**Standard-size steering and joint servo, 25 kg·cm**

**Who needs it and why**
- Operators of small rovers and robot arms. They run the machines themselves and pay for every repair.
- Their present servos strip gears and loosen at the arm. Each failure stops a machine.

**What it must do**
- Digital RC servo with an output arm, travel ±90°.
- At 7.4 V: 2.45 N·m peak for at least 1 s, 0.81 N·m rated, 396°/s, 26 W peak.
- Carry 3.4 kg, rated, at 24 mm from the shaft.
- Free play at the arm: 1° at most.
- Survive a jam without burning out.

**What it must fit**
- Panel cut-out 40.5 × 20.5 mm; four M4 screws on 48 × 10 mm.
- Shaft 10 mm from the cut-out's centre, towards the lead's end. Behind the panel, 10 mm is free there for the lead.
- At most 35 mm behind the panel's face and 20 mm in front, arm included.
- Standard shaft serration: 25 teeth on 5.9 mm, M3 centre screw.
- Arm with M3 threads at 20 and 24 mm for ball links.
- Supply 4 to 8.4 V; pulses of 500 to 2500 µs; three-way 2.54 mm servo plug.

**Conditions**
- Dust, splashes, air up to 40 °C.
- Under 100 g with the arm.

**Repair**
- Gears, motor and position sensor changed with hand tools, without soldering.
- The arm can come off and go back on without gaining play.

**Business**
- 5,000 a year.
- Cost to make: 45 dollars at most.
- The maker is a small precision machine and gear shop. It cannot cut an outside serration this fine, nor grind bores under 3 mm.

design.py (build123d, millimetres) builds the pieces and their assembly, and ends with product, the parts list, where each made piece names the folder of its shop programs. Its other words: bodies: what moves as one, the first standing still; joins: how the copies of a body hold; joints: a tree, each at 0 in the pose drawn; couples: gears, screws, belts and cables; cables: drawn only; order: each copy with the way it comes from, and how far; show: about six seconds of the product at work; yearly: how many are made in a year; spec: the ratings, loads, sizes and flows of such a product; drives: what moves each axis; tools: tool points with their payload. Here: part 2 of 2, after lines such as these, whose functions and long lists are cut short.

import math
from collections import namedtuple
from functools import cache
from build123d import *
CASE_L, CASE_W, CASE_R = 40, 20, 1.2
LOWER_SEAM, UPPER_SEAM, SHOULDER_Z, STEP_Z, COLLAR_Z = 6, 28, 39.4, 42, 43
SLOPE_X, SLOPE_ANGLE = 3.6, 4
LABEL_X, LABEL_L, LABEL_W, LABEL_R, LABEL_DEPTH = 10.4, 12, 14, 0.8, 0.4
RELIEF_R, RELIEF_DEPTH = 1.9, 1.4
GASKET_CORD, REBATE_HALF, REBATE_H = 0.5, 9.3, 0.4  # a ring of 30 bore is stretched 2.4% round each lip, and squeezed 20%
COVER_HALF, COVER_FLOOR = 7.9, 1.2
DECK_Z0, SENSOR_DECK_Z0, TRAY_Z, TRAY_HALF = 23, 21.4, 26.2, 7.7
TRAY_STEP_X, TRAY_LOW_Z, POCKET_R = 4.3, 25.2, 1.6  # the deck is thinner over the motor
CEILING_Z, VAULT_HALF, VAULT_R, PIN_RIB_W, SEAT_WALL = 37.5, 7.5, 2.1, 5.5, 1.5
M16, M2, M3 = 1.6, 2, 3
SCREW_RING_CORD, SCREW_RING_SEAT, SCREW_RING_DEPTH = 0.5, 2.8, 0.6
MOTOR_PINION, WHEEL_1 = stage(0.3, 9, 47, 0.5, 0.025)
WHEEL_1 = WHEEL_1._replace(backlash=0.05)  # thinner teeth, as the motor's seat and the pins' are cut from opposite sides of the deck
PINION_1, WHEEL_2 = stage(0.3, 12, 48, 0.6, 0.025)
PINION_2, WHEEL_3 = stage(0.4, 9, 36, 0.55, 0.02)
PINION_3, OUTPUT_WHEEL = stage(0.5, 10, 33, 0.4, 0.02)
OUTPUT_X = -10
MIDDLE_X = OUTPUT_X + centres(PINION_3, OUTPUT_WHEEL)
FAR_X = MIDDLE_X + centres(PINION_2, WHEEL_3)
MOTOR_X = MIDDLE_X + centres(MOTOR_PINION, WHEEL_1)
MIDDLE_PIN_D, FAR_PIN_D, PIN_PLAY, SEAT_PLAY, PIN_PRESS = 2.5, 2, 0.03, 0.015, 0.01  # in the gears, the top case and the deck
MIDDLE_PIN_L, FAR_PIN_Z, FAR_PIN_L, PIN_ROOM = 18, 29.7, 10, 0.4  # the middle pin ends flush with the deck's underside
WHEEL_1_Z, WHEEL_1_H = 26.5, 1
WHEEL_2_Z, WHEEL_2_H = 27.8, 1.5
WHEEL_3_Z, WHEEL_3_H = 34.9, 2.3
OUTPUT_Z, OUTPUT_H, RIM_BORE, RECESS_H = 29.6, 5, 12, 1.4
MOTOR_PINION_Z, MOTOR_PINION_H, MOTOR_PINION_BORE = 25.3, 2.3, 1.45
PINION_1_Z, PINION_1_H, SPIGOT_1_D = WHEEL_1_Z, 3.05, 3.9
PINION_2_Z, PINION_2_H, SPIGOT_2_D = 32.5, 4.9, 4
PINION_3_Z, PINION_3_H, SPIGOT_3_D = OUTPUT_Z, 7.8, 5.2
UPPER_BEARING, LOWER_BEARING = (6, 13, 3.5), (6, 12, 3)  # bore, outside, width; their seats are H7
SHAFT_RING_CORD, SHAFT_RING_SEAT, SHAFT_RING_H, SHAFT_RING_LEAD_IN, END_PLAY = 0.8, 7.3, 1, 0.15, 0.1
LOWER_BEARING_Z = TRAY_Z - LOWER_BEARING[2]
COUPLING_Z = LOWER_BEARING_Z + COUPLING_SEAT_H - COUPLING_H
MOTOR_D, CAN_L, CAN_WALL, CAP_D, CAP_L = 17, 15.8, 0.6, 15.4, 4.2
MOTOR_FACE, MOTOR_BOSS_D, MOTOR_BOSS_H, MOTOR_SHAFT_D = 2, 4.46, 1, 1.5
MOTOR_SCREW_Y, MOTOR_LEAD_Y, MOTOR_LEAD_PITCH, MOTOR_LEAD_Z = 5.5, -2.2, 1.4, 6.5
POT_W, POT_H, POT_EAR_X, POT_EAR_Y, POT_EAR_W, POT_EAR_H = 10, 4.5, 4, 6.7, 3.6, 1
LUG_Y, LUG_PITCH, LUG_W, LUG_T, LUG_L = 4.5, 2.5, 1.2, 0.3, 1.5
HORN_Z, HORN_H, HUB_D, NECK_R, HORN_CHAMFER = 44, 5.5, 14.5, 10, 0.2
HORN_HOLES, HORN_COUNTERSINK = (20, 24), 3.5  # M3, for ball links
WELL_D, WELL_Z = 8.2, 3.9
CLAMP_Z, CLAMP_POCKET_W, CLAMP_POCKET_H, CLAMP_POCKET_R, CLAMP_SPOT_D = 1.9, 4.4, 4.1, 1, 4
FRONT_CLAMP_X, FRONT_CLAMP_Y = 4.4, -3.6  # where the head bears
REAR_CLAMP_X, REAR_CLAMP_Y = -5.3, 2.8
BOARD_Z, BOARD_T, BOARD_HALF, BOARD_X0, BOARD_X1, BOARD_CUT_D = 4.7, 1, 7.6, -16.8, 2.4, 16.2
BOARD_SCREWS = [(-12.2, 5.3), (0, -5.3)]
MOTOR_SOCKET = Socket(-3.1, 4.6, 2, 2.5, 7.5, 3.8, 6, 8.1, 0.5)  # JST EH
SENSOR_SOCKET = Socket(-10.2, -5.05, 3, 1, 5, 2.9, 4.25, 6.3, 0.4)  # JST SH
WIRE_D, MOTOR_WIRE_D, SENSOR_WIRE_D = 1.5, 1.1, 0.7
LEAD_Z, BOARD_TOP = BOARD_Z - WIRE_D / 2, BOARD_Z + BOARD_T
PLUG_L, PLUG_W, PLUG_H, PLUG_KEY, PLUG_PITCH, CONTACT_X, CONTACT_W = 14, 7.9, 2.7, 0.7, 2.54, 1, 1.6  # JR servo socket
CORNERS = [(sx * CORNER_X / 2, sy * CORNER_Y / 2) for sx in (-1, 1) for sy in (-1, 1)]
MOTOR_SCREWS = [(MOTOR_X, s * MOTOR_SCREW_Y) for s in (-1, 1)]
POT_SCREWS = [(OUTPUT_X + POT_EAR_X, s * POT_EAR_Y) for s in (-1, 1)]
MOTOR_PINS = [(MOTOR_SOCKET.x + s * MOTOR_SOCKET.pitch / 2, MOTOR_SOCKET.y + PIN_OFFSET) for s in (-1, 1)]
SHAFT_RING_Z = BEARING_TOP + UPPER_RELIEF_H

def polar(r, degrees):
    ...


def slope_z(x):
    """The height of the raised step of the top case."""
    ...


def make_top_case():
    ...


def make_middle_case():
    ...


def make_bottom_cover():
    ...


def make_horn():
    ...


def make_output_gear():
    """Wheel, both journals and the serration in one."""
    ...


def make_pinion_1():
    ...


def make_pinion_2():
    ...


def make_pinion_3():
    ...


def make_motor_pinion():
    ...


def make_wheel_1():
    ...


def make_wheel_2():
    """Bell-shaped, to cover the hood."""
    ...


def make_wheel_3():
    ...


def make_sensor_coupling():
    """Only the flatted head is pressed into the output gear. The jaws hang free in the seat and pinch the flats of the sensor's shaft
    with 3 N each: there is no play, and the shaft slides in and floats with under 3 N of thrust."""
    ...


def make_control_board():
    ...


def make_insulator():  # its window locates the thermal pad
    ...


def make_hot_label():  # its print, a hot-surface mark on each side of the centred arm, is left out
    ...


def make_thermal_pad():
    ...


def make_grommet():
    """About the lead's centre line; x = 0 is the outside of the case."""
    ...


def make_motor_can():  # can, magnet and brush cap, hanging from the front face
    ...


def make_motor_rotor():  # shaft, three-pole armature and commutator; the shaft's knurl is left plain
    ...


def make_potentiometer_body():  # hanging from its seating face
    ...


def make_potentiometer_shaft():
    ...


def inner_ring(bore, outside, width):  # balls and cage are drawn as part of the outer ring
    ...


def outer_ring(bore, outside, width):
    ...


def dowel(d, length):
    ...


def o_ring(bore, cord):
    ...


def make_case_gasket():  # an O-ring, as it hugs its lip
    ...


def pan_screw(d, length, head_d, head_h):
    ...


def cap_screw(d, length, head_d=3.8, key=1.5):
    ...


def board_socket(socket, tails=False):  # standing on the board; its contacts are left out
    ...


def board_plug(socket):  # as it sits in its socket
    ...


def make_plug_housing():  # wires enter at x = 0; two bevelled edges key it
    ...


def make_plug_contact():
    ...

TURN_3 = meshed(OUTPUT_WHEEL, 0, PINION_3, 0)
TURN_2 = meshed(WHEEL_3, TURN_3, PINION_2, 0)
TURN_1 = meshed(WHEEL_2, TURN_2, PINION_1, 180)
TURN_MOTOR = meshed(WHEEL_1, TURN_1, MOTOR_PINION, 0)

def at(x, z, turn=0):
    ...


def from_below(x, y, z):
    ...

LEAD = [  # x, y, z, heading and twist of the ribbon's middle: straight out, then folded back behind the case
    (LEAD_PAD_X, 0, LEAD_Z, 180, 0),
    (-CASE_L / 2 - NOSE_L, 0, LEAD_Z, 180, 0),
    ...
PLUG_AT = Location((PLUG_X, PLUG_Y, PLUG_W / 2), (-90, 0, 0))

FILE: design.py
def lead_wire(k):
    points = []
    for station in LEAD:
        x, y, z, heading, twist = station
        side, rise = polar(k * (PLUG_PITCH if station is LEAD[-1] else WIRE_D), twist)
        dx, dy = polar(side, heading - 90)
        points.append(["case", [x + dx, y + dy, z + rise], [*polar(1, heading), 0]])
    return points


SENSOR_LEAD = [  # middle, way and pitch of the three wires: their slack hangs beside the bulk capacitor
    ((OUTPUT_X, LUG_Y, SENSOR_DECK_Z0 - POT_H - LUG_L), (0, 0, -1), LUG_PITCH),
    ((-12.5, 4.5, 11), (-0.6, -0.1, -0.8), 1.5),
    ((-14.8, 1.6, 7.6), (0, -1, 0), 0.9),
    ((-14.8, -0.9, 10.4), (0.1, 0, 1), 0.9),
    ((-13.9, -0.9, 13), (0.4, -0.1, 0.9), 1),
    ((-11.7, -2.8, 15.6), (0.6, -0.8, 0), 1.1),
    ((SENSOR_SOCKET.x, SENSOR_SOCKET.y, BOARD_TOP + SENSOR_SOCKET.mated), (0, 0, -1), SENSOR_SOCKET.pitch),
]
ARCH_Z, ARCH_R = 15, 3.5  # the motor's wires rise between motor and sensor, and turn down into their plug


def sensor_wire(k):
    return [["case", [x + k * pitch, y, z], list(way)] for (x, y, z), way, pitch in SENSOR_LEAD]


def motor_wire(k):
    (x, y), root_y = MOTOR_PINS[k], MOTOR_LEAD_Y + (0.5 - k) * MOTOR_LEAD_PITCH
    root_x = MOTOR_X - math.sqrt((CAP_D / 2) ** 2 - root_y ** 2)
    rise_x = root_x - ARCH_R
    span = math.hypot(x - rise_x, y - root_y)
    way = [((root_x, root_y, MOTOR_LEAD_Z), (-1, 0, 0)), ((rise_x, root_y, MOTOR_LEAD_Z + ARCH_R), (0, 0, 1)), ((rise_x, root_y, ARCH_Z), (0, 0, 1)),
           (((rise_x + x) / 2, (root_y + y) / 2, ARCH_Z + span / 2), ((x - rise_x) / span, (y - root_y) / span, 0)),
           ((x, y, ARCH_Z), (0, 0, -1)), ((x, y, BOARD_TOP + MOTOR_SOCKET.mated), (0, 0, -1))]
    return [["case", list(place), list(heading)] for place, heading in way]


def on_board(socket):
    return Pos(socket.x, socket.y, BOARD_TOP)


if __name__ == "__main__":
    case_screw, small_screw = pan_screw(M2, 30, 3.5, 1.3), pan_screw(M16, 4, 3.2, 1.3)
    gasket, screw_ring, contact = make_case_gasket(), o_ring(M2, SCREW_RING_CORD), make_plug_contact()
    assembly = Compound(children=[
        make_middle_case(),  # Middle case-1
        make_top_case(),  # Top case-1
        make_bottom_cover(),  # Bottom cover-1
        at(OUTPUT_X, HORN_Z) * make_horn(),  # Horn-1
        at(OUTPUT_X, 0) * make_output_gear(),  # Output gear-1
        at(OUTPUT_X, COUPLING_Z) * make_sensor_coupling(),  # Sensor coupling-1
        at(MIDDLE_X, PINION_3_Z, TURN_3) * make_pinion_3(),  # Third pinion-1
        at(MIDDLE_X, WHEEL_3_Z, TURN_3) * make_wheel_3(),  # Third wheel-1
        at(FAR_X, PINION_2_Z, TURN_2) * make_pinion_2(),  # Second pinion-1
        at(FAR_X, WHEEL_2_Z, TURN_2) * make_wheel_2(),  # Second wheel-1
        at(MIDDLE_X, PINION_1_Z, TURN_1) * make_pinion_1(),  # First pinion-1
        at(MIDDLE_X, WHEEL_1_Z, TURN_1) * make_wheel_1(),  # First wheel-1
        at(MOTOR_X, MOTOR_PINION_Z, TURN_MOTOR) * make_motor_pinion(),  # Motor pinion-1
        at(MOTOR_X, DECK_Z0) * make_motor_can(),  # Motor can-1
        at(MOTOR_X, DECK_Z0) * make_motor_rotor(),  # Motor rotor-1
        at(OUTPUT_X, SENSOR_DECK_Z0) * make_potentiometer_body(),  # Potentiometer body-1
        at(OUTPUT_X, SENSOR_DECK_Z0, 90) * make_potentiometer_shaft(),  # Potentiometer shaft-1
        at(OUTPUT_X, CEILING_Z) * inner_ring(*UPPER_BEARING),  # Upper bearing inner ring-1
        at(OUTPUT_X, CEILING_Z) * outer_ring(*UPPER_BEARING),  # Upper bearing outer ring-1
        at(OUTPUT_X, LOWER_BEARING_Z) * inner_ring(*LOWER_BEARING),  # Lower bearing inner ring-1
        at(OUTPUT_X, LOWER_BEARING_Z) * outer_ring(*LOWER_BEARING),  # Lower bearing outer ring-1
        at(MIDDLE_X, DECK_Z0) * dowel(MIDDLE_PIN_D, MIDDLE_PIN_L),  # Middle pin-1
        at(FAR_X, FAR_PIN_Z) * dowel(FAR_PIN_D, FAR_PIN_L),  # Far pin-1
        at(OUTPUT_X, SHAFT_RING_Z + SHAFT_RING_H / 2) * o_ring(UPPER_BEARING[0], SHAFT_RING_CORD),  # Shaft O-ring-1
        at(0, UPPER_SEAM + REBATE_H / 2) * gasket,  # Case gasket-1
        at(0, LOWER_SEAM + REBATE_H / 2) * gasket,  # Case gasket-2
        at(0, BOARD_Z) * make_control_board(),  # Control board-1
        on_board(MOTOR_SOCKET) * board_socket(MOTOR_SOCKET, tails=True),  # Motor socket-1
        on_board(MOTOR_SOCKET) * board_plug(MOTOR_SOCKET),  # Motor plug-1
        on_board(SENSOR_SOCKET) * board_socket(SENSOR_SOCKET),  # Sensor socket-1
        on_board(SENSOR_SOCKET) * board_plug(SENSOR_SOCKET),  # Sensor plug-1
        at(0, COVER_FLOOR) * make_insulator(),  # Insulator-1
        at(0, COVER_FLOOR) * make_thermal_pad(),  # Thermal pad-1
        Location((LABEL_X, 0, slope_z(LABEL_X)), (0, SLOPE_ANGLE, 0)) * Pos(0, 0, -LABEL_DEPTH) * make_hot_label(),  # Hot-surface label-1
        at(-CASE_L / 2, LEAD_Z) * make_grommet(),  # Grommet-1
        *[from_below(x, y, RELIEF_DEPTH) * case_screw for x, y in CORNERS],  # Case screw
        *[Pos(x, y, RELIEF_DEPTH + SCREW_RING_DEPTH / 2) * screw_ring for x, y in CORNERS],  # Screw O-ring
        *[Pos(x, y, TRAY_LOW_Z) * small_screw for x, y in MOTOR_SCREWS],  # Motor screw
        *[from_below(x, y, SENSOR_DECK_Z0 - POT_EAR_H) * small_screw for x, y in POT_SCREWS],  # Sensor screw
        *[Pos(x, y, BOARD_TOP) * small_screw for x, y in BOARD_SCREWS],  # Board screw
        at(OUTPUT_X, HORN_Z + WELL_Z, 20) * pan_screw(M3, 6, 5.5, 2),  # Centre screw-1
        Location((OUTPUT_X + FRONT_CLAMP_X, FRONT_CLAMP_Y, HORN_Z + CLAMP_Z), (90, 0, 0)) * cap_screw(M2, 8),  # Front clamp screw-1
        Location((OUTPUT_X + REAR_CLAMP_X, REAR_CLAMP_Y, HORN_Z + CLAMP_Z), (-90, 0, 0)) * cap_screw(M2, 6),  # Rear clamp screw-1
        PLUG_AT * make_plug_housing(),  # Plug housing-1
        *[PLUG_AT * Pos(0, k * PLUG_PITCH) * contact for k in (-1, 0, 1)],  # Plug contact
    ])


def made(folder, material, finish):
    return {"folder": folder, "material": material, "finish": finish}


def bought(name, material, finish, **more):
    return {"bought": name, "material": material, "finish": finish, **more}


def thread(male, d, pitch, length, x=0, y=0):
    return {"male": male, "d": d, "pitch": pitch, "from": [x, y, 0], "to": [x, y, -length]}


def hinge(name, moves, x, **more):
    return {"name": name, "type": "hinge", "on": "case", "moves": moves, "at": [x, 0, OUTPUT_Z], "axis": [0, 0, 1], **more}


def copies(name, count):
    return [f"{name}-{k + 1}" for k in range(count)]


def put(names, way, travel):
    return {"put": names, "from": way, "travel": travel}


ALUMINIUM, GEAR_STEEL = "aluminium 6061-T6", "case-hardening steel 16MnCr5"
RED, HORN_RED, BLACK = "#b5121f anodised", "#c4124a anodised", "#16181f anodised"
MOTOR = "brushed DC motor 17 x 20 with two wires, iron core, knurled 1.5 shaft, 7.4 V, 4.1 A and 14 mN m at stall, 18200 rpm"
POTENTIOMETER = "servo potentiometer 5k linear with three wires, 330 deg track, no end stops, flatted 3 mm shaft"
UPPER, LOWER = "ball bearing L-1360, open, 6 x 13 x 3.5, C0 440 N", "ball bearing MR126, open, 6 x 12 x 3, C0 290 N"
MOTOR_CONNECTOR, SENSOR_CONNECTOR = "connector JST EH, 2-way, 3 A, top-entry socket and plug", "connector JST SH, 3-way, 1 A, top-entry socket and plug"
PLUG = "servo plug JR, 3-way socket, 2.54 mm pitch, DC supply and signal, 3 A, 5 A peak"
ABOVE, BELOW = [0, 0, 1], [0, 0, -1]

product = {
    "name": "Digital servo, 25 kg cm, with clamping horn",
    "yearly": 5000,
    "pieces": {
        "Top case": made("top_case", ALUMINIUM, RED),
        "Middle case": made("middle_case", ALUMINIUM, BLACK),
        "Bottom cover": made("bottom_cover", ALUMINIUM, RED),
        "Horn": made("horn", ALUMINIUM, HORN_RED),
        "Output gear": made("output_gear", GEAR_STEEL, "steel"),
        "Third pinion": made("pinion_3", GEAR_STEEL, "steel"),
        "Third wheel": made("wheel_3", GEAR_STEEL, "steel"),
        "Second pinion": made("pinion_2", GEAR_STEEL, "steel"),
        "Second wheel": made("wheel_2", GEAR_STEEL, "steel"),
        "First pinion": made("pinion_1", GEAR_STEEL, "steel"),
        "First wheel": made("wheel_1", GEAR_STEEL, "steel"),
        "Motor pinion": made("motor_pinion", "brass C360", "brass"),
        "Sensor coupling": made("sensor_coupling", "acetal (POM)", "white plastic"),
        "Grommet": made("grommet", "rubber NBR", "black rubber"),
        "Control board": made("control_board", "FR4", "green plastic"),
        "Insulator": made("insulator", "PET", "white plastic"),
        "Thermal pad": made("thermal_pad", "silicone", "grey rubber"),
        "Hot-surface label": made("hot_label", "PET", "#f2a900 plastic"),
        "Motor can": bought(MOTOR, "steel", "zinc steel", grams=14, threads=[thread(False, M16, 0.35, MOTOR_FACE + CAN_WALL / 2, y=s * MOTOR_SCREW_Y) for s in (-1, 1)]),
        "Motor rotor": bought(MOTOR, "steel", "copper", grams=7),
        "Potentiometer body": bought(POTENTIOMETER, "PBT-GF30", "black plastic", grams=0.9),
        "Potentiometer shaft": bought(POTENTIOMETER, "acetal (POM)", "black plastic", grams=0.15),
        "Upper bearing inner ring": bought(UPPER, "steel", "steel", grams=0.55),
        "Upper bearing outer ring": bought(UPPER, "steel", "steel", grams=1.35),
        "Lower bearing inner ring": bought(LOWER, "steel", "steel", grams=0.4),
        "Lower bearing outer ring": bought(LOWER, "steel", "steel", grams=0.9),
        "Middle pin": bought("hardened dowel pin 2.5 m6 x 18, steel, ISO 8734, length 0/-0.2", "steel", "steel", grams=0.69),
        "Far pin": bought("hardened dowel pin 2 m6 x 10, steel, ISO 8734", "steel", "steel", grams=0.25),
        "Shaft O-ring": bought("O-ring 6 x 0.8 NBR 70", "rubber NBR", "black rubber"),
        "Case gasket": bought("O-ring 30 x 0.5 NBR 70", "rubber NBR", "black rubber"),
        "Screw O-ring": bought("O-ring 2 x 0.5 NBR 70", "rubber NBR", "black rubber"),
        "Case screw": bought("pan head screw M2x30, cross recess, JIS B 1111", "steel", "blackened steel", threads=[thread(True, M2, 0.4, 30)]),
        "Centre screw": bought("pan head screw M3x6, cross recess, JIS B 1111", "steel", "nickel", threads=[thread(True, M3, 0.5, 6)]),
        "Motor screw": {"bought": "ISO7045 M1.6x4"},
        "Sensor screw": {"bought": "ISO7045 M1.6x4"},
        "Board screw": {"bought": "ISO7045 M1.6x4"},
        "Front clamp screw": {"bought": "ISO4762 M2x8", "finish": "blackened steel"},
        "Rear clamp screw": {"bought": "ISO4762 M2x6", "finish": "blackened steel"},
        "Motor socket": bought(MOTOR_CONNECTOR, "PA6", "white plastic", grams=0.15),
        "Motor plug": bought(MOTOR_CONNECTOR, "PA6", "white plastic", grams=0.15),
        "Sensor socket": bought(SENSOR_CONNECTOR, "PA6", "white plastic", grams=0.06),
        "Sensor plug": bought(SENSOR_CONNECTOR, "PA6", "white plastic", grams=0.04),
        "Plug housing": bought(PLUG, "PA6", "black plastic", grams=0.25),
        "Plug contact": bought(PLUG, "brass", "gold", grams=0.07),
    },
    "bodies": {
        "case": ["Middle case-1"],
        "output": ["Output gear-1", "Horn-1", "Sensor coupling-1", "Potentiometer shaft-1", "Upper bearing inner ring-1",
                   "Lower bearing inner ring-1", "Centre screw-1", "Front clamp screw-1", "Rear clamp screw-1"],
        "gear 3": ["Third pinion-1", "Third wheel-1"],
        "gear 2": ["Second pinion-1", "Second wheel-1"],
        "gear 1": ["First pinion-1", "First wheel-1"],
        "rotor": ["Motor rotor-1", "Motor pinion-1"],
    },
    "joins": [
        ["Horn-1", "Output gear-1", "clamp"],
        ["Sensor coupling-1", "Output gear-1", "press"],
        ["Middle pin-1", "Middle case-1", "press"],
        ["Third pinion-1", "Third wheel-1", "press"],
        ["Second pinion-1", "Second wheel-1", "press"],
        ["First pinion-1", "First wheel-1", "press"],
        ["Motor pinion-1", "Motor rotor-1", "press"],
        ["Motor socket-1", "Control board-1", "solder"],
        ["Sensor socket-1", "Control board-1", "solder"],
        ["Grommet-1", "Bottom cover-1", "snap"],
        ["Insulator-1", "Bottom cover-1", "glue"],  # self-adhesive
        ["Hot-surface label-1", "Top case-1", "glue"],  # self-adhesive too
    ],
    "joints": [
        hinge("output", "output", OUTPUT_X, range=[-90, 90]),
        hinge("gear 3", "gear 3", MIDDLE_X),
        hinge("gear 2", "gear 2", FAR_X),
        hinge("gear 1", "gear 1", MIDDLE_X),
        hinge("rotor", "rotor", MOTOR_X),
    ],
    "couples": [
        {"follows": "gear 3", "drive": "output", "ratio": -OUTPUT_WHEEL.teeth / PINION_3.teeth, "between": ["Third pinion-1", "Output gear-1"]},
        {"follows": "gear 2", "drive": "gear 3", "ratio": -WHEEL_3.teeth / PINION_2.teeth, "between": ["Second pinion-1", "Third wheel-1"]},
        {"follows": "gear 1", "drive": "gear 2", "ratio": -WHEEL_2.teeth / PINION_1.teeth, "between": ["First pinion-1", "Second wheel-1"]},
        {"follows": "rotor", "drive": "gear 1", "ratio": -WHEEL_1.teeth / MOTOR_PINION.teeth, "between": ["Motor pinion-1", "First wheel-1"]},
    ],
    # With lithium-PAO grease with MoS2 (friction 0.08 to 0.1) on teeth and pins the train is about 77% efficient:
    # 3.5 A gives 11.7 mN m x 275.7 x 0.77 = 2.48 N m, and the motor has over 10% in hand for a stiffer train. 18200 rpm / 275.7 = 396 degrees a second.
    # Backlash and the play on the pins give 0.6 degrees of lost motion at the horn.
    # At stall, with the link at the inner hole and in its worst direction, the bearings, 14.55 apart, carry 370 and 242 N: static safety 1.2 for both.
    # The middle pin then bends to 500 MPa at most, and the last mesh is pressed to 1860 MPa (1070 at the rated torque).
    "drives": [{"joint": "output", "by": ["Motor can-1", "Motor rotor-1"], "rated": 0.81, "peak": 2.45, "speed": 396, "brake": False}],
    "tools": [{"on": "Horn-1", "at": [OUTPUT_X + HORN_HOLES[-1], 0, HORN_Z + HORN_H], "payload_kg": 3.4}],  # the rated torque at the outer hole, with the tabs screwed to a host
    # Rails:  VBAT, 7.4 V (4 to 8.4), 3.5 A at stall, from the host by the red and brown 22 AWG wires to J1.
    #         +3V3, 6 mA, from the regulator U1, for the controller U2 and the potentiometer.
    # Motor:  H-bridge Q1 to Q4 (5 A), by two 24 AWG wires and the plug J2. U2 has a line to each of the four, so it can drive, brake or coast.
    #         The shunt R6 gives U2 the bridge's current, which it holds to a limit that is trimmed for 2.45 N m (about 3.5 A).
    #         After 2 s over the rated 1.3 A it falls back to that: a peak warms the winding by 15 K, the 3 A plugs bear it,
    #         and a jammed servo turns 3.2 W into heat, which warms the case by about 40 K.
    # Sensor: potentiometer on an analogue input of U2, by three wires and the plug J3. Its gap of 30 degrees lies opposite the centre;
    #         there R9 pulls the input low, and U2 creeps back to the range at a quarter of the rated current.
    # Command: pulses of 500 to 2500 us on the yellow wire, through R1 to U2.
    # U2 is loaded with the position loop and these limits at the pad TP1; that program is no part of this design
    # There is no brake, fan, fuse or stop button: the host fuses VBAT, and stops the servo by cutting it.
    # The lead's bare ends turn up through plated holes and are soldered from above; its wires end under the board
    "cables": [
        *[{"d": WIRE_D, "finish": f"{colour} plastic", "through": lead_wire(k)} for k, colour in ((-1, "#f2a900"), (0, "#d0161b"), (1, "#3b1c18"))],
        *[{"d": MOTOR_WIRE_D, "finish": f"{colour} plastic", "through": motor_wire(k)} for k, colour in ((0, "red"), (1, "black"))],
        *[{"d": SENSOR_WIRE_D, "finish": f"{colour} plastic", "through": sensor_wire(k)} for k, colour in ((-1, "black"), (0, "white"), (1, "red"))],
    ],
    "order": [  # teeth, pins and O-rings are greased; every screw goes in with a removable threadlocker
        {"put": ["Middle case-1"]},
        put(["Middle pin-1"], ABOVE, 12),  # pressed through the deck, down to an anvil on the motor's seat
        put(["Far pin-1"], ABOVE, 12),  # m6 in H7, pushed into a blind hole; the top case shuts it in
        put(["Lower bearing inner ring-1", "Lower bearing outer ring-1"], ABOVE, 12),
        {"group": "motor", "steps": [{"put": ["Motor can-1", "Motor rotor-1"]}, put(["Motor pinion-1"], ABOVE, 5)]},
        put(["@motor"], BELOW, 26),
        put(copies("Motor screw", 2), ABOVE, 18),
        put(["Potentiometer body-1", "Potentiometer shaft-1"], BELOW, 34),
        put(copies("Sensor screw", 2), BELOW, 40),
        # each pinion is pressed into its wheel up to the shoulder, and must then spin freely on its pin
        {"group": "gear 1", "steps": [{"put": ["First wheel-1"]}, put(["First pinion-1"], ABOVE, 5)]},
        put(["@gear 1"], ABOVE, 16),
        {"group": "gear 2", "steps": [{"put": ["Second wheel-1"]}, put(["Second pinion-1"], ABOVE, 5)]},
        put(["@gear 2"], ABOVE, 16),
        {"group": "output gear", "steps": [{"put": ["Output gear-1"]}, put(["Sensor coupling-1"], BELOW, 8)]},
        put(["@output gear"], ABOVE, 20),
        {"group": "gear 3", "steps": [{"put": ["Third wheel-1"]}, put(["Third pinion-1"], BELOW, 5)]},
        put(["@gear 3"], ABOVE, 20),
        put(["Upper bearing inner ring-1", "Upper bearing outer ring-1"], ABOVE, 28),
        put(["Shaft O-ring-1"], ABOVE, 31),
        put(["Case gasket-1"], ABOVE, 22),
        put(["Top case-1"], ABOVE, 52),
        put(["Hot-surface label-1"], ABOVE, 55),
        {"group": "board", "steps": [{"put": ["Control board-1"]}, put(["Motor socket-1", "Sensor socket-1"], ABOVE, 6)]},
        {"group": "cover", "steps": [
            {"put": ["Bottom cover-1"]},
            put(["Insulator-1"], ABOVE, 8),
            put(["Thermal pad-1"], ABOVE, 10),
            put(["Grommet-1"], [-1, 0, 0], 8),
            put(["@board"], ABOVE, 14),  # the lead is first threaded through the grommet and soldered, then drawn back
            put(copies("Board screw", 2), ABOVE, 20),
            put(["Case gasket-2"], ABOVE, 12),  # stretched round the lip, where it stays by itself
            put(["Motor plug-1", "Sensor plug-1"], ABOVE, 10),  # their wires reach 20 mm out of the open case
        ]},
        put(["@cover"], BELOW, 56),
        put(copies("Screw O-ring", 4), BELOW, 60),
        put(copies("Case screw", 4), BELOW, 70),
        put(["Horn-1"], ABOVE, 58),
        put(["Centre screw-1"], ABOVE, 68),
        put(["Front clamp screw-1"], [0, -1, 0], 14),
        put(["Rear clamp screw-1"], [0, 1, 0], 14),
        put(["Plug housing-1", *copies("Plug contact", 3)], [0, 1, 0], 10),
    ],
    "show": [
        {"move": {"output": 90}, "seconds": 1.2},
        {"move": {"output": -90}, "seconds": 2},
        {"move": {"output": 45}, "seconds": 1.4},
        {"move": {"output": -20}, "seconds": 0.8},
        {"move": {"output": 0}, "seconds": 0.6},
    ],
    "spec": {
        "grams": 78.5,
        "mates": [["Horn-1", "M3"]],
        "volts": 7.4,
        "watts": 26,
        "loads": [{"joint": "output", "newton_metres": 2.45}],
    },
}
